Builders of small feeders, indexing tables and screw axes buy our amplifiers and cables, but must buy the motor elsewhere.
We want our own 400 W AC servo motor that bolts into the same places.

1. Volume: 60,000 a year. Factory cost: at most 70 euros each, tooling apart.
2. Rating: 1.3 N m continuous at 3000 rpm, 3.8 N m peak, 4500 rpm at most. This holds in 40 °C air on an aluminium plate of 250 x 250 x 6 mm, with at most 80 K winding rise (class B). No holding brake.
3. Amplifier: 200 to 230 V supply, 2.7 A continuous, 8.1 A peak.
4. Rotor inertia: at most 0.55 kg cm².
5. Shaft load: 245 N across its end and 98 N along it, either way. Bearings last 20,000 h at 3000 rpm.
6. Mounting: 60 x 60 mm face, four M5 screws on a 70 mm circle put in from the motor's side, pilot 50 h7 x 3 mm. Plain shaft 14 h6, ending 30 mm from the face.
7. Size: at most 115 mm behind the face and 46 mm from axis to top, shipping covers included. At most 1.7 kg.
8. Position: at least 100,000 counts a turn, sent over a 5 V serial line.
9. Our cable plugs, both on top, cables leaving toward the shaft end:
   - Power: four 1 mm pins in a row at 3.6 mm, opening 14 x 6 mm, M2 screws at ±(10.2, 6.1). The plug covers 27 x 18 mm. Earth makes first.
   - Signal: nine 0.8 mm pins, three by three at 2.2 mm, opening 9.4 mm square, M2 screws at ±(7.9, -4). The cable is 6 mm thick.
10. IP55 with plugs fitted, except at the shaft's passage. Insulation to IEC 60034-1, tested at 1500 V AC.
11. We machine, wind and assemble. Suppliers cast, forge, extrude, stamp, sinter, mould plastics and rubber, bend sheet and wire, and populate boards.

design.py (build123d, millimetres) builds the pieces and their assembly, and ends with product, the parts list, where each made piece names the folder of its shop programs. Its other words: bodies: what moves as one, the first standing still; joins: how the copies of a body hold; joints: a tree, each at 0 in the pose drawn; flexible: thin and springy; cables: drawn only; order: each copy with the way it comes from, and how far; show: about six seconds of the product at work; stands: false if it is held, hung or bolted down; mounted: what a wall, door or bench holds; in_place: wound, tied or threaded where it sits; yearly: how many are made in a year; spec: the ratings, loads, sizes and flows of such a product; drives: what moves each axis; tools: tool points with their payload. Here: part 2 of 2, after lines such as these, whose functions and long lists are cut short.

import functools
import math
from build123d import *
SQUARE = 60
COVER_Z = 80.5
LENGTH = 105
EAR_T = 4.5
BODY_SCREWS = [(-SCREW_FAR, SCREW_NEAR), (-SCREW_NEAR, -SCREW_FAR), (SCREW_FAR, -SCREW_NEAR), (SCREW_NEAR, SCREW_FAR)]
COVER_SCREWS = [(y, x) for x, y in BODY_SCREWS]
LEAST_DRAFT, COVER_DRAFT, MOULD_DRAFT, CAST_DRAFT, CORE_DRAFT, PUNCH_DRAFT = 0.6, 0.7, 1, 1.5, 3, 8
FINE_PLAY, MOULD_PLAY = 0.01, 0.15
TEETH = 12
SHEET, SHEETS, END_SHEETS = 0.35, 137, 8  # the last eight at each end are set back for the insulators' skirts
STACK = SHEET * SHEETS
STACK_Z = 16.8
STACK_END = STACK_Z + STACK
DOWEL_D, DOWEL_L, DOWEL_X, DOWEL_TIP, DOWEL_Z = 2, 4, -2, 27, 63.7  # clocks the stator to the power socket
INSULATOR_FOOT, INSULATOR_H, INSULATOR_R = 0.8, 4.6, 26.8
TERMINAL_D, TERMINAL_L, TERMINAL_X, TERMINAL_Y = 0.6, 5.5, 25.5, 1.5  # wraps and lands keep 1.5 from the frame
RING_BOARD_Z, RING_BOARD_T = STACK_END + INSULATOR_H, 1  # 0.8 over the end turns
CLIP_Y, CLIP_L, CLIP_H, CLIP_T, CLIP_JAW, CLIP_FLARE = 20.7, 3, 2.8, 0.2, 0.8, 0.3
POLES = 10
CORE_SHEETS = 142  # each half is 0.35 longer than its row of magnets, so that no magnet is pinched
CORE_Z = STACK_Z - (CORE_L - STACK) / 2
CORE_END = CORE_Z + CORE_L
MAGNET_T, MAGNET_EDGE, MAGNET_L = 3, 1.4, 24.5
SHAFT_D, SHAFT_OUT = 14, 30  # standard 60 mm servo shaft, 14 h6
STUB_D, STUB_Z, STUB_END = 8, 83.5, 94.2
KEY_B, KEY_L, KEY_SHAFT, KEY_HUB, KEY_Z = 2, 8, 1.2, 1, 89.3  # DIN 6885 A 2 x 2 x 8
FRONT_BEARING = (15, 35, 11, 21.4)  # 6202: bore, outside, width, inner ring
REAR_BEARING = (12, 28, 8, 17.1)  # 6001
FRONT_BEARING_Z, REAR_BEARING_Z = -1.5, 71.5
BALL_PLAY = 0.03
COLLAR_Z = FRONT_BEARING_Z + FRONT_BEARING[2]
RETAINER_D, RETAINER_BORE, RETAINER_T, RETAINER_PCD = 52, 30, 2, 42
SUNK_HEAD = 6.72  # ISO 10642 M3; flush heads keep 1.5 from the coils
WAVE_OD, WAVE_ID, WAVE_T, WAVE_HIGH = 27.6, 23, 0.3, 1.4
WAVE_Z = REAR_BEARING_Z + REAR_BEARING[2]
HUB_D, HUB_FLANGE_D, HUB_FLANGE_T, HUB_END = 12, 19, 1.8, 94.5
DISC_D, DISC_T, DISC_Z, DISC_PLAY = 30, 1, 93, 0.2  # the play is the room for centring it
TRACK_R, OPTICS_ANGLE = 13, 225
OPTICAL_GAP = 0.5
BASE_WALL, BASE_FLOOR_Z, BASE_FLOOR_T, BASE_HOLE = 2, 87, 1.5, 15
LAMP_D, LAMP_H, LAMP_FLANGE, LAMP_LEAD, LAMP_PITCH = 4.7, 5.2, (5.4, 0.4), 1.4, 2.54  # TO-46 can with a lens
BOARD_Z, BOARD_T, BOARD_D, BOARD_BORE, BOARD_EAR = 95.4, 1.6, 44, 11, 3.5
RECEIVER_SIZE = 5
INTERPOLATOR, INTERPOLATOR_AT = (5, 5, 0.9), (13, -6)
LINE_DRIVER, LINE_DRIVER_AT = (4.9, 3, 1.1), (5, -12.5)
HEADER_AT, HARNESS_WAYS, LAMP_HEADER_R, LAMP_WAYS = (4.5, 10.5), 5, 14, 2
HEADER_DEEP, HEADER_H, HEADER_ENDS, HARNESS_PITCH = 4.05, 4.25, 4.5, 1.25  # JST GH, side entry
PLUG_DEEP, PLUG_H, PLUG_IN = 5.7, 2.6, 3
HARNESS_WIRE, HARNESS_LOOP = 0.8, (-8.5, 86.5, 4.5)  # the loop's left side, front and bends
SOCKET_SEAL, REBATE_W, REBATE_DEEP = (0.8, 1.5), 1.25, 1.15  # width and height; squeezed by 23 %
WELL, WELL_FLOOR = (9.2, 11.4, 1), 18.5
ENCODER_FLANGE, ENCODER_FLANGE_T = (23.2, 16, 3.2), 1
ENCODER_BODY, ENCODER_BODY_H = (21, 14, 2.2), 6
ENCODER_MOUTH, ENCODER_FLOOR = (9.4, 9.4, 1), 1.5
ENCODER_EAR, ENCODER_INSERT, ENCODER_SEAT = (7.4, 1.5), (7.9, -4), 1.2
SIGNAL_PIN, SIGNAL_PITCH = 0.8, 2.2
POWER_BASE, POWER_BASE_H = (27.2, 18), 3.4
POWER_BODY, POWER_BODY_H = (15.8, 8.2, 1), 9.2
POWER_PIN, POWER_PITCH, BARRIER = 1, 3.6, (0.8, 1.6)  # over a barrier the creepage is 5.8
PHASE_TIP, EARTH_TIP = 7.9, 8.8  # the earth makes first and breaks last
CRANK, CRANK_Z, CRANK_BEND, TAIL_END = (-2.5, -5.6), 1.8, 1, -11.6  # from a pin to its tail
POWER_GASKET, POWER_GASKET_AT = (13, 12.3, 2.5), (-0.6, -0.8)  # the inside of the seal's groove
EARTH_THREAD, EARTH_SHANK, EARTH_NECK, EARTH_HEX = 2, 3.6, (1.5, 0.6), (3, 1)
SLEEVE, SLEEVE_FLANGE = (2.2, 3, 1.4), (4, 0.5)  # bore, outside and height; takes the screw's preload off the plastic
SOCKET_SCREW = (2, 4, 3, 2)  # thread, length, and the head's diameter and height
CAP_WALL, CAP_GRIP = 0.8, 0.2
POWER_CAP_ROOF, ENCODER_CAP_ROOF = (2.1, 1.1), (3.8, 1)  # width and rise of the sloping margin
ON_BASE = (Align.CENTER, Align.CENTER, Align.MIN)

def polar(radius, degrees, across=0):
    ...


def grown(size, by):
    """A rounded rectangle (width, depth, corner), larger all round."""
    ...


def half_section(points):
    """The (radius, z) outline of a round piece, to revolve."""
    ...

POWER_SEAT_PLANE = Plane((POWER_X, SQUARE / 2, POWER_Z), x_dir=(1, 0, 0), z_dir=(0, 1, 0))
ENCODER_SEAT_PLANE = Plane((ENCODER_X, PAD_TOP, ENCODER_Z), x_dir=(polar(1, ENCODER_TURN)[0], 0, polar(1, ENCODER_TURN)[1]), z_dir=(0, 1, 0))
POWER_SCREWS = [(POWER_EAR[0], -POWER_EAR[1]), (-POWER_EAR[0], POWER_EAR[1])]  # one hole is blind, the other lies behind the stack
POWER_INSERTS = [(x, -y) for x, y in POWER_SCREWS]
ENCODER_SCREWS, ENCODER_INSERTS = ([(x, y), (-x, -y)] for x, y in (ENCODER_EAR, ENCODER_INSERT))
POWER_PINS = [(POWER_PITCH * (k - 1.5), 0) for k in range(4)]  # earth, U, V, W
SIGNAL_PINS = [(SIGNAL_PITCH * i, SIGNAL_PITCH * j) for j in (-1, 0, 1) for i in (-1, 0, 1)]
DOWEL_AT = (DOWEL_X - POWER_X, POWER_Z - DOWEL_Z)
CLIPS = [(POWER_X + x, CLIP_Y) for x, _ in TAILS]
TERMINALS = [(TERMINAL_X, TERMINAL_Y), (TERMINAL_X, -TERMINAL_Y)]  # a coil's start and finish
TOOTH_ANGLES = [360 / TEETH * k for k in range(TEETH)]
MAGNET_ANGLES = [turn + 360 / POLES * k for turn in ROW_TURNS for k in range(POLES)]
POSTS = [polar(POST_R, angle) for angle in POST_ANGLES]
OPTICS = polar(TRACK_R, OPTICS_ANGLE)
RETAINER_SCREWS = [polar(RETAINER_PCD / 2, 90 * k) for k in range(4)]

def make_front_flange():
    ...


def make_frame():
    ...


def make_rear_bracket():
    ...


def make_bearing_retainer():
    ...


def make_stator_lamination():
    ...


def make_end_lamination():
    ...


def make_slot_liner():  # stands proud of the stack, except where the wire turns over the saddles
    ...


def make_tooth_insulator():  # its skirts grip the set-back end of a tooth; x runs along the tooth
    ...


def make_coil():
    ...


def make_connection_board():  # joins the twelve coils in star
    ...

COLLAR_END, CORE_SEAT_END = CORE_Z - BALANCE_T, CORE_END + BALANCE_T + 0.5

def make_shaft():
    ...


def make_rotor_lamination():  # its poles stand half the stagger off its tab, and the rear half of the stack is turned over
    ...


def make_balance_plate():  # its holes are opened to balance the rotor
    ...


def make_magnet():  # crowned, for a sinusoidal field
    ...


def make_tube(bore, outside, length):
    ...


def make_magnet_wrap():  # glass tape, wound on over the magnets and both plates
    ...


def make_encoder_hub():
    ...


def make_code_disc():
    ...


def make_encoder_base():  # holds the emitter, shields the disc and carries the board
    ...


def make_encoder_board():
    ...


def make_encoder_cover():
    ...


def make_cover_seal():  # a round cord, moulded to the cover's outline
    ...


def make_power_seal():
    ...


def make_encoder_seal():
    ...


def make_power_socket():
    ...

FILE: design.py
def make_encoder_socket():
    signal_contact = make_signal_contact()
    with BuildPart() as socket:
        with BuildSketch():
            RectangleRounded(*ENCODER_FLANGE)
        extrude(amount=ENCODER_FLANGE_T)
        with BuildSketch(Plane.XY.offset(ENCODER_FLANGE_T)):
            RectangleRounded(*ENCODER_BODY)
        extrude(amount=ENCODER_BODY_H - ENCODER_FLANGE_T, taper=LEAST_DRAFT)
        with BuildSketch(Plane.XY.offset(ENCODER_SEAT)):  # two corners are cut away for the screws
            with Locations(*[(x + math.copysign(3.1, x), y + math.copysign(3.1, y)) for x, y in ENCODER_SCREWS]):
                RectangleRounded(10, 10, 1.8)
        extrude(amount=ENCODER_BODY_H, taper=-LEAST_DRAFT, mode=Mode.SUBTRACT)
        with BuildSketch():  # spigot in the cover's well
            RectangleRounded(*grown(WELL, -MOULD_PLAY))
        extrude(amount=-1.5, taper=CORE_DRAFT)
        with BuildSketch(Plane.XY.offset(ENCODER_BODY_H)):  # the plug's room and its key
            RectangleRounded(*ENCODER_MOUTH)
            with Locations((SIGNAL_PITCH / 2, ENCODER_MOUTH[1] / 2)):
                RectangleRounded(1.2, 2, 0.3, mode=Mode.SUBTRACT)
        extrude(amount=ENCODER_FLOOR - ENCODER_BODY_H, taper=MOULD_DRAFT, mode=Mode.SUBTRACT)
        with Locations(*SIGNAL_PINS):  # the contacts' collars lie within the floor
            add(signal_contact, mode=Mode.SUBTRACT)
        with Locations(*ENCODER_SCREWS):
            Hole(1)
        with Locations(*[(x, y, ENCODER_BODY_H) for x, y in ENCODER_INSERTS]):
            Hole(1.5, 4.5)  # M2 inserts for the plug's screws
    return socket.part


def contact_outline(d, tail, tip):
    """(radius, z) of a headed contact pin whose collar stands on z = 0."""
    return [(0, -tail), (d / 2 - 0.15, -tail), (d / 2, -tail + 0.3), (d / 2, 0), (0.8 * d, 0), (0.8 * d, 0.4), (d / 2, 0.4), (d / 2, tip - 0.4), (d / 4, tip), (0, tip)]


SIGNAL_CONTACT = (SIGNAL_PIN, 3.1, 5.1)


CRANK_CORNERS = [(0, 0, PHASE_TIP), (0, 0, CRANK_Z), (*CRANK, CRANK_Z), (*CRANK, TAIL_END)]
CONTACT_POINT = 0.3


def make_power_contact():  # one piece of wire from the plug's pin to the clip on the connection board
    with BuildPart() as contact:
        with BuildLine() as wire:
            FilletPolyline(*CRANK_CORNERS, radius=CRANK_BEND)
        with BuildSketch(Plane.XY.offset(PHASE_TIP)):
            Circle(POWER_PIN / 2)
        sweep(path=wire.line)
        chamfer([edge for face in contact.faces().filter_by(GeomType.PLANE) for edge in face.edges()], CONTACT_POINT)
    return contact.part


def make_earth_contact():  # the earth's own stud, screwed onto bare metal of the frame
    thread, neck, pin = EARTH_THREAD / 2, EARTH_NECK[0] / 2, POWER_PIN / 2
    with BuildPart() as contact:
        revolve(half_section([(0, -EARTH_SHANK), (thread - CONTACT_POINT, -EARTH_SHANK), (thread, CONTACT_POINT - EARTH_SHANK), (thread, -EARTH_NECK[1]),  # M2
                              (neck, -EARTH_NECK[1]), (neck, 0), (pin, 0), (pin, EARTH_TIP - CONTACT_POINT), (pin - CONTACT_POINT, EARTH_TIP), (0, EARTH_TIP)]))
        with BuildSketch():
            RegularPolygon(EARTH_HEX[0] / 2, 6, major_radius=False)
        extrude(amount=EARTH_HEX[1])
    return contact.part


def make_signal_contact():
    with BuildPart() as contact:
        revolve(half_section(contact_outline(*SIGNAL_CONTACT)))
    return contact.part


def cap_solid(size, eave, roof, edge):
    """A drafted, rounded box under a low roof with sloping margins."""
    lean = eave * math.tan(math.radians(LEAST_DRAFT))
    with BuildPart() as solid:
        for z, inset in ((0, 0), (eave, lean), (eave + roof[1], roof[0])):
            with BuildSketch(Plane.XY.offset(z)):
                RectangleRounded(size[0] - 2 * inset, size[1] - 2 * inset, max(size[2] - inset, 0.6))
        loft(ruled=True)
        if edge:
            fillet(solid.edges().filter_by_position(Axis.Z, eave - 0.01, eave + 0.01), edge)
    return solid.part


POWER_CAP = (POWER_BODY, POWER_BODY_H - POWER_BASE_H, POWER_CAP_ROOF)
ENCODER_CAP = (ENCODER_BODY, ENCODER_BODY_H - ENCODER_FLANGE_T, ENCODER_CAP_ROOF)


def cap_room(body, height, roof):
    return cap_solid(grown(body, -CAP_GRIP), height + 0.2, (roof[0] - 0.6, roof[1]), 0)


def make_cap(body, height, roof, edge):
    with BuildPart() as cap:
        add(cap_solid(grown(body, CAP_WALL), height + CAP_WALL + 0.2, roof, edge))
        add(cap_room(body, height, roof), mode=Mode.SUBTRACT)
    return cap.part


def make_power_cap():
    return make_cap(*POWER_CAP, edge=0.5)


def make_encoder_cap():
    return make_cap(*ENCODER_CAP, edge=1.2)


# ================================================================ bought parts
def ball_row(bearing, play=0):
    """The ring that the balls sweep; they run in a groove of the inner ring."""
    ball = 0.3 * (bearing[1] - bearing[0])
    return Pos(0, 0, bearing[2] / 2) * Torus(bearing[3] / 2 + 0.3 * ball, ball / 2 + play, mode=Mode.PRIVATE)


def make_inner_ring(bearing):
    with BuildPart() as ring:
        add(make_tube(bearing[0], bearing[3], bearing[2]))
        add(ball_row(bearing, BALL_PLAY), mode=Mode.SUBTRACT)
    return ring.part


def make_outer_ring(bearing):  # with its balls and seals
    with BuildPart() as ring:
        Cylinder(bearing[1] / 2, bearing[2], align=ON_BASE)
        chamfer(ring.edges().filter_by(GeomType.CIRCLE), 0.3)
        Hole(bearing[3] / 2 + 0.27)
        add(ball_row(bearing))
    return ring.part


def wave_edge(radius):
    wave = (WAVE_HIGH - WAVE_T) / 2
    return Edge.make_spline([(*polar(radius, a), wave + wave * math.cos(math.radians(3 * a))) for a in range(0, 360, 10)], periodic=True)


def make_wave_washer():  # 3 high when free, 40 N as fitted
    with BuildPart() as washer:
        extrude(Face.make_surface_from_curves(wave_edge(WAVE_ID / 2), wave_edge(WAVE_OD / 2)), amount=WAVE_T, dir=(0, 0, 1))
    return washer.part


def shank_outline(d, length, point):
    return [(0, -length), (d / 2 - point, -length), (d / 2, -length + point), (d / 2, 0)]


def make_pan_screw(d, length, head_d, head_h, washers=(), point=None):
    """Cross-recessed; washers are (diameter, thickness), captive under the head, and z = 0 is what bears on the work."""
    seat = sum(t for _, t in washers)
    with BuildPart() as screw:
        revolve(half_section(shank_outline(d, length - seat, point or 0.12 * d) + [(d / 2, seat + 0.1), (0, seat + 0.1)]))
        z = 0
        for across, t in washers:
            revolve(half_section([(0, z), (across / 2 - 0.1, z), (across / 2, z + 0.1), (across / 2, z + t - 0.15), (across / 2 - 0.15, z + t), (0, z + t)]))
            z += t
        with BuildSketch(Plane.XZ):
            with BuildLine():
                Polyline((0.28 * head_d, seat + head_h), (0, seat + head_h), (0, seat), (head_d / 2, seat), (head_d / 2, seat + 0.42 * head_h))
                TangentArc((head_d / 2, seat + 0.42 * head_h), (0.28 * head_d, seat + head_h), tangent=(0, 1))
            make_face()
        revolve()
        for plane in (Plane.XZ, Plane.YZ):
            with BuildSketch(plane):
                Polygon((-0.27 * head_d, seat + head_h), (-0.07 * head_d, seat + 0.3 * head_h), (0.07 * head_d, seat + 0.3 * head_h), (0.27 * head_d, seat + head_h), align=None)
            extrude(amount=0.12 * d, both=True, mode=Mode.SUBTRACT)
    return screw.part


# JIS B 1188, by thread: pitch, the head's diameter and height, and the plain and the spring washer
SEMS = {3: (0.5, 5.5, 2, [(6, 0.5), (5.5, 0.7)]), 2.5: (0.45, 4.5, 1.7, [(5, 0.5), (4.8, 0.6)])}
BODY_SEMS, COVER_SEMS, HUB_SEMS, BOARD_SEMS = (3, 80), (3, 10), (3, 8), (2.5, 20)


def make_sems_screw(d, length):
    return make_pan_screw(d, length, *SEMS[d][1:])


def make_socket_screw(d, length, head, key, deep):
    """head: its (radius, z) outline, from the shank to the rim of its top."""
    top = head[-1][1]
    with BuildPart() as screw:
        revolve(half_section(shank_outline(d, length, 0.12 * d)[:-1] + head + [(0, top)]))
        with BuildSketch(Plane.XY.offset(top)):
            RegularPolygon(key / 2, 6, major_radius=False)
        extrude(amount=-deep, mode=Mode.SUBTRACT)
    return screw.part


def make_insert(length):
    with BuildPart() as insert:
        Cylinder(1.5, length, align=(Align.CENTER, Align.CENTER, Align.MAX))
        Hole(1)
    return insert.part


def make_key():
    with BuildPart() as key:
        with BuildSketch():
            SlotOverall(KEY_L, KEY_B)
        extrude(amount=KEY_B)
        chamfer(key.edges().group_by(Axis.Z)[0] + key.edges().group_by(Axis.Z)[-1], 0.2)
    return key.part


def make_pin(d, length):
    with BuildPart() as pin:
        Cylinder(d / 2, length, align=ON_BASE)
        chamfer(pin.edges().filter_by(GeomType.CIRCLE), 0.15 * d)
    return pin.part


def make_socket_sleeve():
    bore, outside, height = SLEEVE[0] / 2, SLEEVE[1] / 2, SLEEVE[2]
    rim, under = SLEEVE_FLANGE[0] / 2, height - SLEEVE_FLANGE[1]
    with BuildPart() as sleeve:
        revolve(half_section([(bore, 0), (outside, 0), (outside, under), (rim, under), (rim, height), (bore, height)]))
    return sleeve.part


def make_phase_clip():  # its jaws flare toward the socket, and take the tail at any height within 0.6
    jaw, mouth = CLIP_JAW / 2, CLIP_L / 2
    with BuildPart() as clip:
        Box(CLIP_JAW + 2 * CLIP_T, CLIP_L - 2 * CLIP_FLARE, CLIP_T, align=ON_BASE)
        with BuildSketch():
            Polygon((jaw, -mouth), (jaw + CLIP_T, -mouth), (jaw + CLIP_T, mouth - 2 * CLIP_FLARE), (jaw + CLIP_T + CLIP_FLARE, mouth),
                    (jaw + CLIP_FLARE, mouth), (jaw, mouth - 2 * CLIP_FLARE), align=None)
            mirror(about=Plane.YZ)
        extrude(amount=CLIP_H, dir=(0, 0, 1))
    return clip.part


def make_emitter():  # its leads are cropped
    with BuildPart() as lamp:
        Cylinder(LAMP_FLANGE[0] / 2, LAMP_FLANGE[1], align=(Align.CENTER, Align.CENTER, Align.MAX))
        Cylinder(LAMP_D / 2, LAMP_H, align=ON_BASE)
        fillet(lamp.edges().sort_by(Axis.Z)[-1], 1.4)
        with Locations((0, -LAMP_PITCH / 2), (0, LAMP_PITCH / 2)):
            Box(0.5, 0.5, LAMP_FLANGE[1] + LAMP_LEAD, align=(Align.CENTER, Align.CENTER, Align.MAX))
    return lamp.part


RECEIVER_Z = DISC_Z + DISC_T + OPTICAL_GAP


def make_receiver():
    with BuildPart() as receiver:
        Box(RECEIVER_SIZE, RECEIVER_SIZE, BOARD_Z - RECEIVER_Z, align=ON_BASE)
        chamfer(receiver.faces().sort_by(Axis.Z)[0].edges(), 0.2)
    return receiver.part


def make_chip(width, depth, height):
    with BuildPart() as chip:
        Box(width, depth, height, align=ON_BASE)
    return chip.part


PLUG_AT = (0, HEADER_DEEP / 2 - PLUG_IN + PLUG_DEEP / 2, HEADER_H / 2)
PLUG_END = PLUG_AT[1] + PLUG_DEEP / 2


def make_plug(ways):  # with a rib that keys it
    with BuildPart() as plug:
        with Locations(PLUG_AT):
            Box(HARNESS_PITCH * (ways + 1), PLUG_DEEP, PLUG_H)
            with Locations((-HARNESS_PITCH, 0, PLUG_H / 2)):
                Box(1, PLUG_DEEP, 0.8)
    return plug.part


def make_header(ways):
    with BuildPart() as header:
        Box(HARNESS_PITCH * ways + HEADER_ENDS, HEADER_DEEP, HEADER_H, align=ON_BASE)
        add(make_plug(ways), mode=Mode.SUBTRACT)
    return header.part


# ================================================================ assembly
if __name__ == "__main__":
    motor = Pos(0, 0, SQUARE / 2) * Rot(90, 0, 0)  # it lies on its underside, the shaft toward +y
    at = lambda x=0, y=0, z=0, turn=0: motor * Pos(x, y, z) * Rot(0, 0, turn)
    power, signal = motor * POWER_SEAT_PLANE.location, motor * ENCODER_SEAT_PLANE.location
    lamp_socket = at(*polar(LAMP_HEADER_R, OPTICS_ANGLE), BOARD_Z + BOARD_T, OPTICS_ANGLE - 90)
    flipped = Rot(180, 0, 0)

    stator_sheet, end_sheet, rotor_sheet = make_stator_lamination(), make_end_lamination(), make_rotor_lamination()
    liner, insulator, coil = make_slot_liner(), make_tooth_insulator(), make_coil()
    terminal, clip, sleeve = make_pin(TERMINAL_D, TERMINAL_L), make_phase_clip(), make_socket_sleeve()
    magnet, balance_plate = make_magnet(), make_balance_plate()
    power_contact, signal_contact = make_power_contact(), make_signal_contact()
    body_screw, cover_screw, board_screw = (make_sems_screw(*size) for size in (BODY_SEMS, COVER_SEMS, BOARD_SEMS))
    retainer_screw = make_socket_screw(3, 6, [(1.5, 1.5 - SUNK_HEAD / 2), (SUNK_HEAD / 2, 0)], 2, 1.1)
    thread, length, head_d, head_h = SOCKET_SCREW
    power_screw = make_socket_screw(thread, length, [(thread / 2, 0), (head_d / 2, 0), (head_d / 2, head_h - 0.15), (head_d / 2 - 0.15, head_h)], 1.5, 1)
    tapping_screw = make_pan_screw(1.8, 5, 3.4, 1.49, point=0.7)
    insert = make_insert(3)

    assembly = Compound(children=[
        at() * make_frame(),  # Frame-1
        at() * make_front_flange(),  # Front flange-1
        at() * make_rear_bracket(),  # Rear bracket-1
        *[at(x, y, COVER_Z, 20) * body_screw for x, y in BODY_SCREWS],  # Body screw
        power * Pos(*DOWEL_AT, DOWEL_TIP - SQUARE / 2) * make_pin(DOWEL_D, DOWEL_L),  # Stator dowel-1
        *[at(z=STACK_Z + SHEET * k) * stator_sheet for k in range(END_SHEETS, SHEETS - END_SHEETS)],  # Stator lamination
        *[at(z=STACK_Z + SHEET * k) * end_sheet for k in (*range(END_SHEETS), *range(SHEETS - END_SHEETS, SHEETS))],  # End lamination
        *[at(z=STACK_Z + STACK / 2, turn=a) * side * liner for a in TOOTH_ANGLES for side in (Location(), flipped)],  # Slot liner
        *[at(z=STACK_Z, turn=a) * flipped * insulator for a in TOOTH_ANGLES],  # Tooth insulator
        *[at(z=STACK_END, turn=a) * insulator for a in TOOTH_ANGLES],  # Tooth insulator
        *[at(z=STACK_END + INSULATOR_FOOT, turn=a) * Pos(x, y) * terminal for a in TOOTH_ANGLES for x, y in TERMINALS],  # Terminal pin
        *[at(z=STACK_Z, turn=a) * coil for a in TOOTH_ANGLES],  # Coil
        at(z=RING_BOARD_Z) * make_connection_board(),  # Connection board-1
        *[at(x, y, RING_BOARD_Z + RING_BOARD_T) * clip for x, y in CLIPS],  # Phase clip
        at() * make_shaft(),  # Shaft-1
        *[at(z=z) * balance_plate for z in (COLLAR_END, CORE_END)],  # Balance plate
        *[at(z=CORE_Z + SHEET * k) * rotor_sheet for k in range(CORE_SHEETS // 2)],  # Rotor lamination
        *[at(z=CORE_Z + SHEET * (k + 1)) * flipped * rotor_sheet for k in range(CORE_SHEETS // 2, CORE_SHEETS)],  # Rotor lamination
        *[at(z=CORE_Z if k < POLES else CORE_END - MAGNET_L, turn=a) * magnet for k, a in enumerate(MAGNET_ANGLES)],  # Magnet
        at(z=COLLAR_END) * make_magnet_wrap(),  # Magnet wrap-1
        at(z=FRONT_BEARING_Z) * make_inner_ring(FRONT_BEARING),  # Front bearing inner ring-1
        at(z=FRONT_BEARING_Z) * make_outer_ring(FRONT_BEARING),  # Front bearing outer ring-1
        at(z=REAR_BEARING_Z) * make_inner_ring(REAR_BEARING),  # Rear bearing inner ring-1
        at(z=REAR_BEARING_Z) * make_outer_ring(REAR_BEARING),  # Rear bearing outer ring-1
        at(z=COLLAR_Z) * make_bearing_retainer(),  # Bearing retainer-1
        *[at(x, y, COLLAR_Z + RETAINER_T) * retainer_screw for x, y in RETAINER_SCREWS],  # Retainer screw
        at(z=WAVE_Z) * make_wave_washer(),  # Wave washer-1
        at(STUB_D / 2 - KEY_SHAFT, 0, KEY_Z) * Rot(0, 90, 0) * make_key(),  # Hub key-1
        at() * make_encoder_hub(),  # Encoder hub-1
        at(z=DISC_Z) * make_code_disc(),  # Code disc-1
        at(z=HUB_END) * make_tube(3.2, 9, 0.8),  # Hub washer-1
        at(z=HUB_END + 0.8) * make_sems_screw(*HUB_SEMS),  # Hub screw-1
        at() * make_encoder_base(),  # Encoder base-1
        at(*OPTICS, BASE_FLOOR_Z, OPTICS_ANGLE) * make_emitter(),  # Emitter-1
        at(z=BOARD_Z) * make_encoder_board(),  # Encoder board-1
        at(*OPTICS, RECEIVER_Z, OPTICS_ANGLE) * make_receiver(),  # Receiver-1
        at(*INTERPOLATOR_AT, BOARD_Z + BOARD_T) * make_chip(*INTERPOLATOR),  # Interpolator-1
        at(*LINE_DRIVER_AT, BOARD_Z + BOARD_T) * make_chip(*LINE_DRIVER),  # Line driver-1
        at(*HEADER_AT, BOARD_Z + BOARD_T) * make_header(HARNESS_WAYS),  # Board header-1
        at(*HEADER_AT, BOARD_Z + BOARD_T) * make_plug(HARNESS_WAYS),  # Harness plug-1
        lamp_socket * make_header(LAMP_WAYS),  # Emitter header-1
        lamp_socket * make_plug(LAMP_WAYS),  # Emitter plug-1
        *[at(x, y, BOARD_Z + BOARD_T) * board_screw for x, y in POSTS],  # Board screw
        at(z=COVER_Z) * make_cover_seal(),  # Cover seal-1
        at() * make_encoder_cover(),  # Encoder cover-1
        *[at(x, y, COVER_Z + EAR_T, 20) * cover_screw for x, y in COVER_SCREWS],  # Cover screw
        power * Pos(*POWER_GASKET_AT) * make_power_seal(),  # Power seal-1
        power * make_power_socket(),  # Power socket-1
        power * Pos(*POWER_PINS[0]) * make_earth_contact(),  # Earth contact-1
        *[power * Pos(x, y) * power_contact for x, y in POWER_PINS[1:]],  # Power contact
        *[power * Pos(x, y) * sleeve for x, y in POWER_SCREWS],  # Socket sleeve
        *[power * Pos(x, y, POWER_BASE_H) * insert for x, y in POWER_INSERTS],  # Plug insert
        *[power * Pos(x, y, SLEEVE[2]) * power_screw for x, y in POWER_SCREWS],  # Power socket screw
        power * Pos(0, 0, POWER_BASE_H) * make_power_cap(),  # Power cap-1
        signal * Pos(0, 0, -REBATE_DEEP) * make_encoder_seal(),  # Encoder seal-1
        signal * make_encoder_socket(),  # Encoder socket-1
        *[signal * Pos(x, y) * signal_contact for x, y in SIGNAL_PINS],  # Signal contact
        *[signal * Pos(x, y, ENCODER_BODY_H) * insert for x, y in ENCODER_INSERTS],  # Plug insert
        *[signal * Pos(x, y, ENCODER_SEAT) * tapping_screw for x, y in ENCODER_SCREWS],  # Encoder socket screw
        signal * Pos(0, 0, ENCODER_FLANGE_T) * make_encoder_cap(),  # Encoder cap-1
    ])


# ================================================================ product
FRONT, REAR, UP, DOWN = [0, 1, 0], [0, -1, 0], [0, 0, 1], [0, 0, -1]
BLACK_PLASTIC, BLACK_PAINT = "#1d1e20 plastic", "#1a1b1c paint"


def world(x, y, z):
    return [x, -z, y + SQUARE / 2]


def way(x, y, z):
    return [x, -z, y]


def copies(piece, last, first=1):
    return [f"{piece}-{k}" for k in range(first, last + 1)]


def made(folder, material, finish, **more):
    return {"folder": folder, "material": material, "finish": finish, **more}


def put(names, side, travel):
    return {"put": [names] if isinstance(names, str) else names, "from": side, "travel": travel}


def sems_screw(d, length, grams):
    tip = sum(t for _, t in SEMS[d][3]) - length
    return {"bought": f"pan head screw M{d}x{length} with captive spring and plain washers, JIS B 1188, 8.8", "material": "steel", "finish": "nickel steel", "grams": grams,
            "threads": [{"male": True, "d": d, "pitch": SEMS[d][0], "from": [0, 0, min(tip + 20, 0)], "to": [0, 0, tip]}]}


def m2_thread(male, start, end):
    return [{"male": male, "d": 2, "pitch": 0.4, "from": start, "to": end}]


def harness_wire(pin, way_number, finish):
    """From a signal contact's tail round a loop under the cover's top, with 35 mm of slack, to the plug on the encoder board."""
    tail = ENCODER_SEAT_PLANE.from_local_coords((*SIGNAL_PINS[pin], -SIGNAL_CONTACT[1]))
    x, y, z = HEADER_AT[0] + HARNESS_PITCH * (way_number - 2), BOARD_D / 2 + 0.6 + HARNESS_WIRE * way_number, BOARD_Z + BOARD_T + PLUG_AT[2]
    left, front, bend = HARNESS_LOOP
    points = [(tail, (0, -1, 0)), ((tail.X - tail.Y + y, y, tail.Z), (-1, 0, 0)), ((left + bend, y, front), (-1, 0, 0)), ((left, y, front + bend), (0, 0, 1)),
              ((left, y, z - bend), (0, 0, 1)), ((left + bend, y, z), (1, 0, 0)), ((x, y - x + left + bend, z), (0, -1, 0)),
              ((x, HEADER_AT[1] + PLUG_END, z), (0, -1, 0))]
    return {"d": HARNESS_WIRE, "finish": finish, "through": [["stator", world(*p), way(*v)] for p, v in points]}


def emitter_wire(side, finish):
    """From the emitter's lead out through the base's notch, and round the board's rim to its plug."""
    low, high, rim, bend = BASE_FLOOR_Z - LAMP_FLANGE[1] - LAMP_LEAD + 0.3, BOARD_Z + BOARD_T + PLUG_AT[2], BOARD_D / 2 + 1.5, 2
    points = [(TRACK_R + 0.25, LAMP_PITCH, low, 1), (rim - bend, LAMP_PITCH, low, 1), (rim, LAMP_PITCH, low + bend, 0),
              (rim, HARNESS_PITCH, high - bend, 0), (rim - bend, HARNESS_PITCH, high, -1), (LAMP_HEADER_R + PLUG_END, HARNESS_PITCH, high, -1)]
    return {"d": 0.5, "finish": finish, "through": [["stator", world(*polar(r, OPTICS_ANGLE, side * pitch / 2), z), way(*polar(out, OPTICS_ANGLE), 1 - abs(out))]
                                                    for r, pitch, z, out in points]}


end_sheets, rotor_sheets = copies("End lamination", 2 * END_SHEETS), copies("Rotor lamination", CORE_SHEETS)
stator_sheets = end_sheets[:END_SHEETS] + copies("Stator lamination", SHEETS - 2 * END_SHEETS) + end_sheets[END_SHEETS:]
magnets, coils, liners, terminals = copies("Magnet", 2 * POLES), copies("Coil", TEETH), copies("Slot liner", 2 * TEETH), copies("Terminal pin", 2 * TEETH)
front_insulators, rear_insulators = copies("Tooth insulator", TEETH), copies("Tooth insulator", 2 * TEETH, TEETH + 1)
clips, phase_contacts, sleeves = copies("Phase clip", 3), copies("Power contact", 3), copies("Socket sleeve", 2)
earth_seat = POWER_SEAT_PLANE.from_local_coords(POWER_PINS[0])

product = {
    "name": "AC servo motor, 400 W, 60 mm flange",
    "yearly": 60000,
    "pieces": {
        "Frame": made("frame", "aluminium 6063-T6", BLACK_PAINT, threads=m2_thread(False, list(earth_seat), list(earth_seat - Vector(0, EARTH_SHANK, 0)))),
        "Front flange": made("front_flange", "sintered steel", "#8a8783 steel"),  # dull grey iron
        "Rear bracket": made("rear_bracket", "aluminium A380", BLACK_PAINT),
        "Bearing retainer": made("bearing_retainer", "structural steel S355", "zinc steel"),
        "Stator lamination": made("stator_lamination", "electrical steel M270-35A", "steel"),
        "End lamination": made("end_lamination", "electrical steel M270-35A", "steel"),
        "Slot liner": made("slot_liner", "PET", "white plastic"),
        "Tooth insulator": made("tooth_insulator", "PBT-GF30 V0", "black plastic"),
        "Coil": made("coil", "copper", "copper", flexible=True),
        "Connection board": made("connection_board", "FR4", "green plastic"),
        "Shaft": made("shaft", "steel C45", "bright steel"),
        "Rotor lamination": made("rotor_lamination", "electrical steel M270-35A", "steel"),
        "Balance plate": made("balance_plate", "brass C260", "brass"),
        "Encoder hub": made("encoder_hub", "aluminium 6061-T6", "#202022 aluminium"),  # anodised black against stray light
        "Encoder base": made("encoder_base", "PPS-GF40", "black plastic"),
        "Encoder board": made("encoder_board", "FR4", "green plastic"),
        "Encoder cover": made("encoder_cover", "PBT-GF30 V0", BLACK_PLASTIC),
        "Cover seal": made("cover_seal", "rubber NBR", "black rubber"),
        "Power socket": made("power_socket", "PBT-GF30 V0", BLACK_PLASTIC),
        "Power contact": made("power_contact", "brass C260", "gold"),
        "Earth contact": made("earth_contact", "brass C260", "gold", threads=m2_thread(True, [0, 0, -EARTH_NECK[1]], [0, 0, -EARTH_SHANK])),
        "Power seal": made("power_seal", "rubber NBR", "black rubber"),
        "Power cap": made("power_cap", "TPE", BLACK_PLASTIC),
        "Encoder socket": made("encoder_socket", "PBT-GF30 V0", BLACK_PLASTIC),
        "Signal contact": made("signal_contact", "brass C260", "gold"),
        "Encoder seal": made("encoder_seal", "rubber NBR", "black rubber"),
        "Encoder cap": made("encoder_cap", "TPE", BLACK_PLASTIC),
        "Magnet": {"bought": "sintered neodymium arc magnet N48SH, 8.5 x 3 x 24.5, nickel plated", "material": "neodymium", "finish": "nickel", "grams": 3.9},
        "Magnet wrap": {"bought": "epoxy glass banding tape 0.2 mm", "material": "glass fibre tape", "finish": "#d8cfa0 plastic", "grams": 2.1},
        "Front bearing inner ring": {"bought": "BEARING 6202"},  # both bearings sealed, with C3 play
        "Front bearing outer ring": {"bought": "BEARING 6202"},
        "Rear bearing inner ring": {"bought": "BEARING 6001"},
        "Rear bearing outer ring": {"bought": "BEARING 6001"},
        "Wave washer": {"bought": "wave spring washer for bearing 6001, 27.6 x 23 x 0.3, 40 N", "material": "spring steel", "finish": "bright steel", "grams": 0.431, "flexible": True},
        "Hub key": {"bought": "parallel key DIN6885 A 2 x 2 x 8, steel C45", "material": "steel C45", "finish": "bright steel", "grams": 0.24},
        "Code disc": {"bought": "encoder code disc, chromium on glass, 30 x 12.2 x 1, 512 lines with index and commutation tracks", "material": "glass", "finish": "chrome", "grams": 1.5},
        "Emitter": {"bought": "collimated point-source infrared LED for encoders, TO-46 with lens, 850 nm, 1.5 V 20 mA", "material": "steel and glass", "finish": "nickel", "grams": 0.3},
        "Receiver": {"bought": "phased-array optical encoder sensor chip 5 x 5, sine and cosine outputs, 3.3 V 8 mA", "material": "epoxy", "finish": "dark grey plastic", "grams": 0.1},
        "Interpolator": {"bought": "microcontroller with two 12-bit converters, comparators and flash memory, QFN-32 5 x 5, 3.3 V 25 mA", "material": "epoxy", "finish": "dark grey plastic", "grams": 0.05},
        "Line driver": {"bought": "RS-485 transceiver chip, MSOP-8, 5 V 30 mA", "material": "epoxy", "finish": "dark grey plastic", "grams": 0.03},
        "Board header": {"bought": "board connector JST SM05B-GHS-TB, 5 ways, 1 A", "material": "PA6", "finish": "white plastic", "grams": 0.2},
        "Harness plug": {"bought": "crimp plug JST GHR-05V-S, 5 ways, 1 A", "material": "PBT", "finish": "white plastic", "grams": 0.1},
        "Emitter header": {"bought": "board connector JST SM02B-GHS-TB, 2 ways, 1 A", "material": "PA6", "finish": "white plastic", "grams": 0.13},
        "Emitter plug": {"bought": "crimp plug JST GHR-02V-S, 2 ways, 1 A", "material": "PBT", "finish": "white plastic", "grams": 0.05},
        "Terminal pin": {"bought": "bobbin terminal pin 0.6 x 5.5 with a knurled foot, tinned copper alloy", "material": "phosphor bronze", "finish": "tinned", "grams": 0.014},
        "Phase clip": {"bought": "surface-mount spring clip contact for a 1 mm pin, side entry, 10 A", "material": "phosphor bronze", "finish": "gold", "grams": 0.033, "flexible": True},
        "Socket sleeve": {"bought": "flanged compression limiter for M2, 2.2 x 3 x 1.4, brass", "material": "brass", "finish": "#2a2826 brass", "grams": 0.06},
        "Stator dowel": {"bought": f"ISO2338 {DOWEL_D}x{DOWEL_L}"},
        "Body screw": sems_screw(*BODY_SEMS, grams=4.8),
        "Cover screw": sems_screw(*COVER_SEMS, grams=1),
        "Retainer screw": {"bought": "ISO10642 M3x6"},  # set with thread lock
        "Hub screw": sems_screw(*HUB_SEMS, grams=0.9),  # set with thread lock; the key turns the hub
        "Hub washer": {"bought": "large or penny washer ISO7093 M3, 9 x 0.8, zinc steel", "material": "mild steel", "finish": "zinc steel", "grams": 0.35},
        "Board screw": sems_screw(*BOARD_SEMS, grams=1),
        "Power socket screw": {"bought": "small-head socket cap screw M2x4, head 3 x 2, 8.8", "material": "steel", "finish": "blackened steel", "grams": 0.18,
                               "threads": m2_thread(True, [0, 0, 0], [0, 0, -SOCKET_SCREW[1]])},  # precoated with thread sealant; 0.15 N m, a third of what strips the frame
        "Encoder socket screw": {"bought": "TAPPING 1.8x5"},
        "Plug insert": {"bought": "INSERT M2x3", "finish": "#2a2826 brass"},  # black nickel on brass
    },
    "bodies": {
        "stator": ["Frame-1"],
        "rotor": ["Shaft-1", *copies("Balance plate", 2), *rotor_sheets, *magnets, "Magnet wrap-1", "Front bearing inner ring-1", "Rear bearing inner ring-1",
                  "Hub key-1", "Encoder hub-1", "Code disc-1", "Hub washer-1", "Hub screw-1"],
    },
    "joins": [
        *[[sheet, "Frame-1", "press"] for sheet in stator_sheets],  # the hot frame is shrunk on
        *[[a, b, "glue"] for a, b in zip(stator_sheets, stator_sheets[1:])],  # the strip's bonding varnish, baked
        *[[name, stator_sheets[0], "glue"] for name in front_insulators],  # they clip onto the teeth, and the wound stator is dipped in varnish
        *[[name, stator_sheets[-1], "glue"] for name in rear_insulators],
        *[[name, rear_insulators[k // 2], "press"] for k, name in enumerate(terminals)],
        *[[name, coils[k // 2], "solder"] for k, name in enumerate(terminals)],
        *[[name, "Connection board-1", "solder"] for name in terminals + clips],
        *[[clip, contact, "clamp"] for clip, contact in zip(clips, phase_contacts)],
        ["Stator dowel-1", "Frame-1", "press"],
        *[[name, "Connection board-1", "glue"] for name in rear_insulators],
        *[[name, "Shaft-1", "press"] for name in rotor_sheets + copies("Balance plate", 2)],
        *[[name, f"Balance plate-{1 + k // POLES}", "glue"] for k, name in enumerate(magnets)],  # the epoxy bed on the core's sheets carries the torque, not the plate
        *[["Magnet wrap-1", name, "glue"] for name in copies("Balance plate", 2)],  # it cures onto the magnets too
        ["Front bearing inner ring-1", "Shaft-1", "press"],
        ["Rear bearing inner ring-1", "Shaft-1", "press"],
        ["Code disc-1", "Encoder hub-1", "glue"],
        ["Emitter-1", "Encoder base-1", "glue"],
        ["Receiver-1", "Encoder board-1", "solder"],
        *[[name, "Encoder board-1", "solder"] for name in ("Board header-1", "Emitter header-1", "Interpolator-1", "Line driver-1")],
        ["Harness plug-1", "Board header-1", "press"],  # each plug slides in and its own latch holds it
        ["Emitter plug-1", "Emitter header-1", "press"],
        *[["Power socket-1", name, "overmould"] for name in phase_contacts + sleeves],
        *[["Encoder socket-1", name, "overmould"] for name in copies("Signal contact", 9)],
        *[[name, "Power socket-1", "press"] for name in copies("Plug insert", 2)],  # the knurled inserts are melted in
        *[[name, "Encoder socket-1", "press"] for name in copies("Plug insert", 4, 3)],
        *[[f"{side} cap-1", f"{side} socket-1", "press"] for side in ("Power", "Encoder")],
    ],
    "joints": [{"name": "shaft", "type": "hinge", "on": "stator", "moves": "rotor", "at": world(0, 0, 0), "axis": FRONT}],
    # 188 turns a phase give 0.54 N m/A, with the magnets at 100 C: 1.3 N m at 2.4 A, 4.19 N m at 8.1 A; 4500 rpm at most.
    # A phase has 1.62 ohm cold; at the rating the copper loses 39 W, and rises by at most 76 K on a plate of 250 x 250 x 6 (class B).
    "drives": [{"joint": "shaft", "by": ["Stator lamination-32", "Magnet-1"], "rated": 1.3, "peak": 3.8, "speed": 27000, "brake": False}],
    "tools": [{"on": "Shaft-1", "at": world(0, 0, -SHAFT_OUT), "payload_kg": 25}],  # 245 N across the shaft's end

    # Motor rail: the amplifier's inverter (200 to 230 V AC, 325 V link, 0.9 kVA), 2.7 A rated and 8.1 A peak. The three power contacts
    #   plug straight into the phase clips, and feed U, V, W on the connection board. The earth contact is screwed into the frame; flange
    #   and bracket are bonded to it by their bare, dry end faces under the body screws, and to each other by those screws.
    # Encoder rail: 5 V, 0.1 A from the amplifier, through the signal contacts and the harness to J1 of the encoder board, which
    #   feeds the receiver, the interpolator, the line driver and, by two wires from J2, the emitter. The serial pair and the shield return through the same harness.
    #   The receiver and the interpolator need 3.3 V, from a regulator on the board that is not drawn yet.
    # Brake, fan, fuse and stop button: none; the amplifier, its breaker and its contactor protect and cut the drive.
    "cables": [
        harness_wire(2, 0, "red plastic"), harness_wire(1, 1, "black plastic"), harness_wire(4, 2, "blue plastic"),
        harness_wire(0, 3, "white plastic"), harness_wire(3, 4, "green plastic"),
        emitter_wire(-1, "black plastic"), emitter_wire(1, "red plastic"),
    ],
    "order": [
        {"group": "ring board", "steps": [{"put": ["Connection board-1"]}, put(clips, REAR, 3)]},
        {"group": "wound stator", "steps": [
            {"put": stator_sheets[:1]}, *[put(sheet, REAR, 1) for sheet in stator_sheets[1:]],
            *[put(names[first::2], side, travel) for names, side, travel in ((front_insulators, FRONT, 6), (liners, REAR, 55), (rear_insulators, REAR, 6)) for first in (0, 1)],
            put(terminals, REAR, 5),
            # The stack is opened on its webs until the teeth stand parallel, which leaves a lane of 4 between full coils. Each coil is wound
            # and tied off, the liners' flaps are folded over, and the ring is closed on a mandrel and laser welded in the seam's groove.
            *[{"put": [name], "in_place": "wound"} for name in coils],
            put("@ring board", REAR, 5)]},  # all joints are soldered before the varnish dip, which leaves only the clips bare
        {"group": "front end", "steps": [
            {"put": ["Front flange-1"]}, put(["Front bearing inner ring-1", "Front bearing outer ring-1"], REAR, 14),
            put("Bearing retainer-1", REAR, 4), put(copies("Retainer screw", 4), REAR, 8)]},
        {"group": "rotor core", "steps": [{"put": rotor_sheets[:1]}, *[put(sheet, REAR, 1) for sheet in rotor_sheets[1:]]]},  # stacked on a mandrel
        {"group": "rotor", "steps": [
            {"put": ["Shaft-1"]}, put("Balance plate-1", REAR, 83), put("@rotor core", REAR, 80),
            *[put(name, way(*polar(1, angle), 0), 6) for name, angle in zip(magnets, MAGNET_ANGLES)],
            put("Balance plate-2", REAR, 30),
            {"put": ["Magnet wrap-1"], "in_place": "wound"},
            put(["Rear bearing inner ring-1", "Rear bearing outer ring-1"], REAR, 25), put("Hub key-1", [1, 0, 0], 15),
            put("@front end", FRONT, 44)]},  # a sleeve through the flange's passage presses on the inner ring
        {"group": "rear end", "steps": [{"put": ["Rear bracket-1"]}, put("Wave washer-1", FRONT, 11)]},
        {"group": "power socket", "steps": [
            {"put": phase_contacts + sleeves}, put("Power socket-1", DOWN, 24),  # it is moulded round them
            put(copies("Plug insert", 2), UP, 10), put("Power seal-1", DOWN, 14)]},
        {"group": "optics base", "steps": [{"put": ["Encoder base-1"]}, put("Emitter-1", FRONT, 10)]},
        {"group": "encoder board", "steps": [{"put": ["Encoder board-1"]}, put("Receiver-1", FRONT, 3), put(["Board header-1", "Emitter header-1", "Interpolator-1", "Line driver-1"], REAR, 3)]},
        {"group": "encoder socket", "steps": [
            {"put": copies("Signal contact", 9)}, put("Encoder socket-1", DOWN, 12),  # it is moulded round them
            put(copies("Plug insert", 4, 3), UP, 5)]},
        {"group": "cover", "steps": [
            {"put": ["Encoder cover-1"]}, put("Encoder seal-1", UP, 3), put("@encoder socket", UP, 6), put(copies("Encoder socket screw", 2), UP, 10)]},
        {"put": ["Frame-1"]},
        put("Stator dowel-1", UP, 6),
        put("@wound stator", REAR, 65),  # its groove runs on the dowel, which brings the clips under the window
        put("Earth contact-1", UP, 6),  # set with thread lock
        put("@power socket", UP, 14),
        put(copies("Power socket screw", 2), UP, 12),
        put("@rotor", FRONT, 90),
        put("@rear end", REAR, 25),  # a bead of sealant lies on each spigot, not on the end faces; it is no piece here
        put(copies("Body screw", 4), REAR, 95),
        put("@optics base", REAR, 14),
        put("Encoder hub-1", REAR, 14),
        put("Hub washer-1", REAR, 4),
        put("Hub screw-1", REAR, 8),
        # With the shaft turning in its own bearings, the disc is nudged under a camera until its track runs true to 0.003 (0.8 minutes of arc)
        # and its index stands over the key; then its UV adhesive is cured.
        put("Code disc-1", REAR, 8),
        put("@encoder board", REAR, 6),
        put(copies("Board screw", 3), REAR, 26),
        put("Emitter plug-1", way(*polar(1, OPTICS_ANGLE), 0), 8),
        # Phasing: the shaft is driven, and the angle from the index to the back EMF of phase U is written to the board's memory.
        put("Harness plug-1", UP, 12),
        put("Cover seal-1", REAR, 22),
        put("@cover", REAR, 24),
        put(copies("Cover screw", 4), REAR, 30),
        put("Power cap-1", UP, 8),
        put("Encoder cap-1", UP, 8),
    ],
    "show": [
        {"move": {"shaft": 90}, "seconds": 0.7}, {"move": {"shaft": 180}, "seconds": 0.7}, {"move": {"shaft": -180}, "seconds": 1.2},
        {"move": {"shaft": 1800}, "seconds": 3.4, "steady": True},
    ],
    "stands": False,
    "mounted": ["Front flange-1"],
    "spec": {
        "grams": 1500, "size": [SQUARE, LENGTH + SHAFT_OUT, None], "volts": 200, "watts": 400,
        "ip": 55,  # with the plugs fitted, and not at the shaft's passage
        "mates": [["Front flange-1", "PCD 70"]],
        "loads": [{"on": "Shaft-1", "newtons": 245, "way": DOWN, "at": world(0, 0, -SHAFT_OUT)}, {"on": "Shaft-1", "newtons": 98, "way": REAR, "at": world(0, 0, -SHAFT_OUT)},
                  {"joint": "shaft", "newton_metres": 3.8}],
    },
}
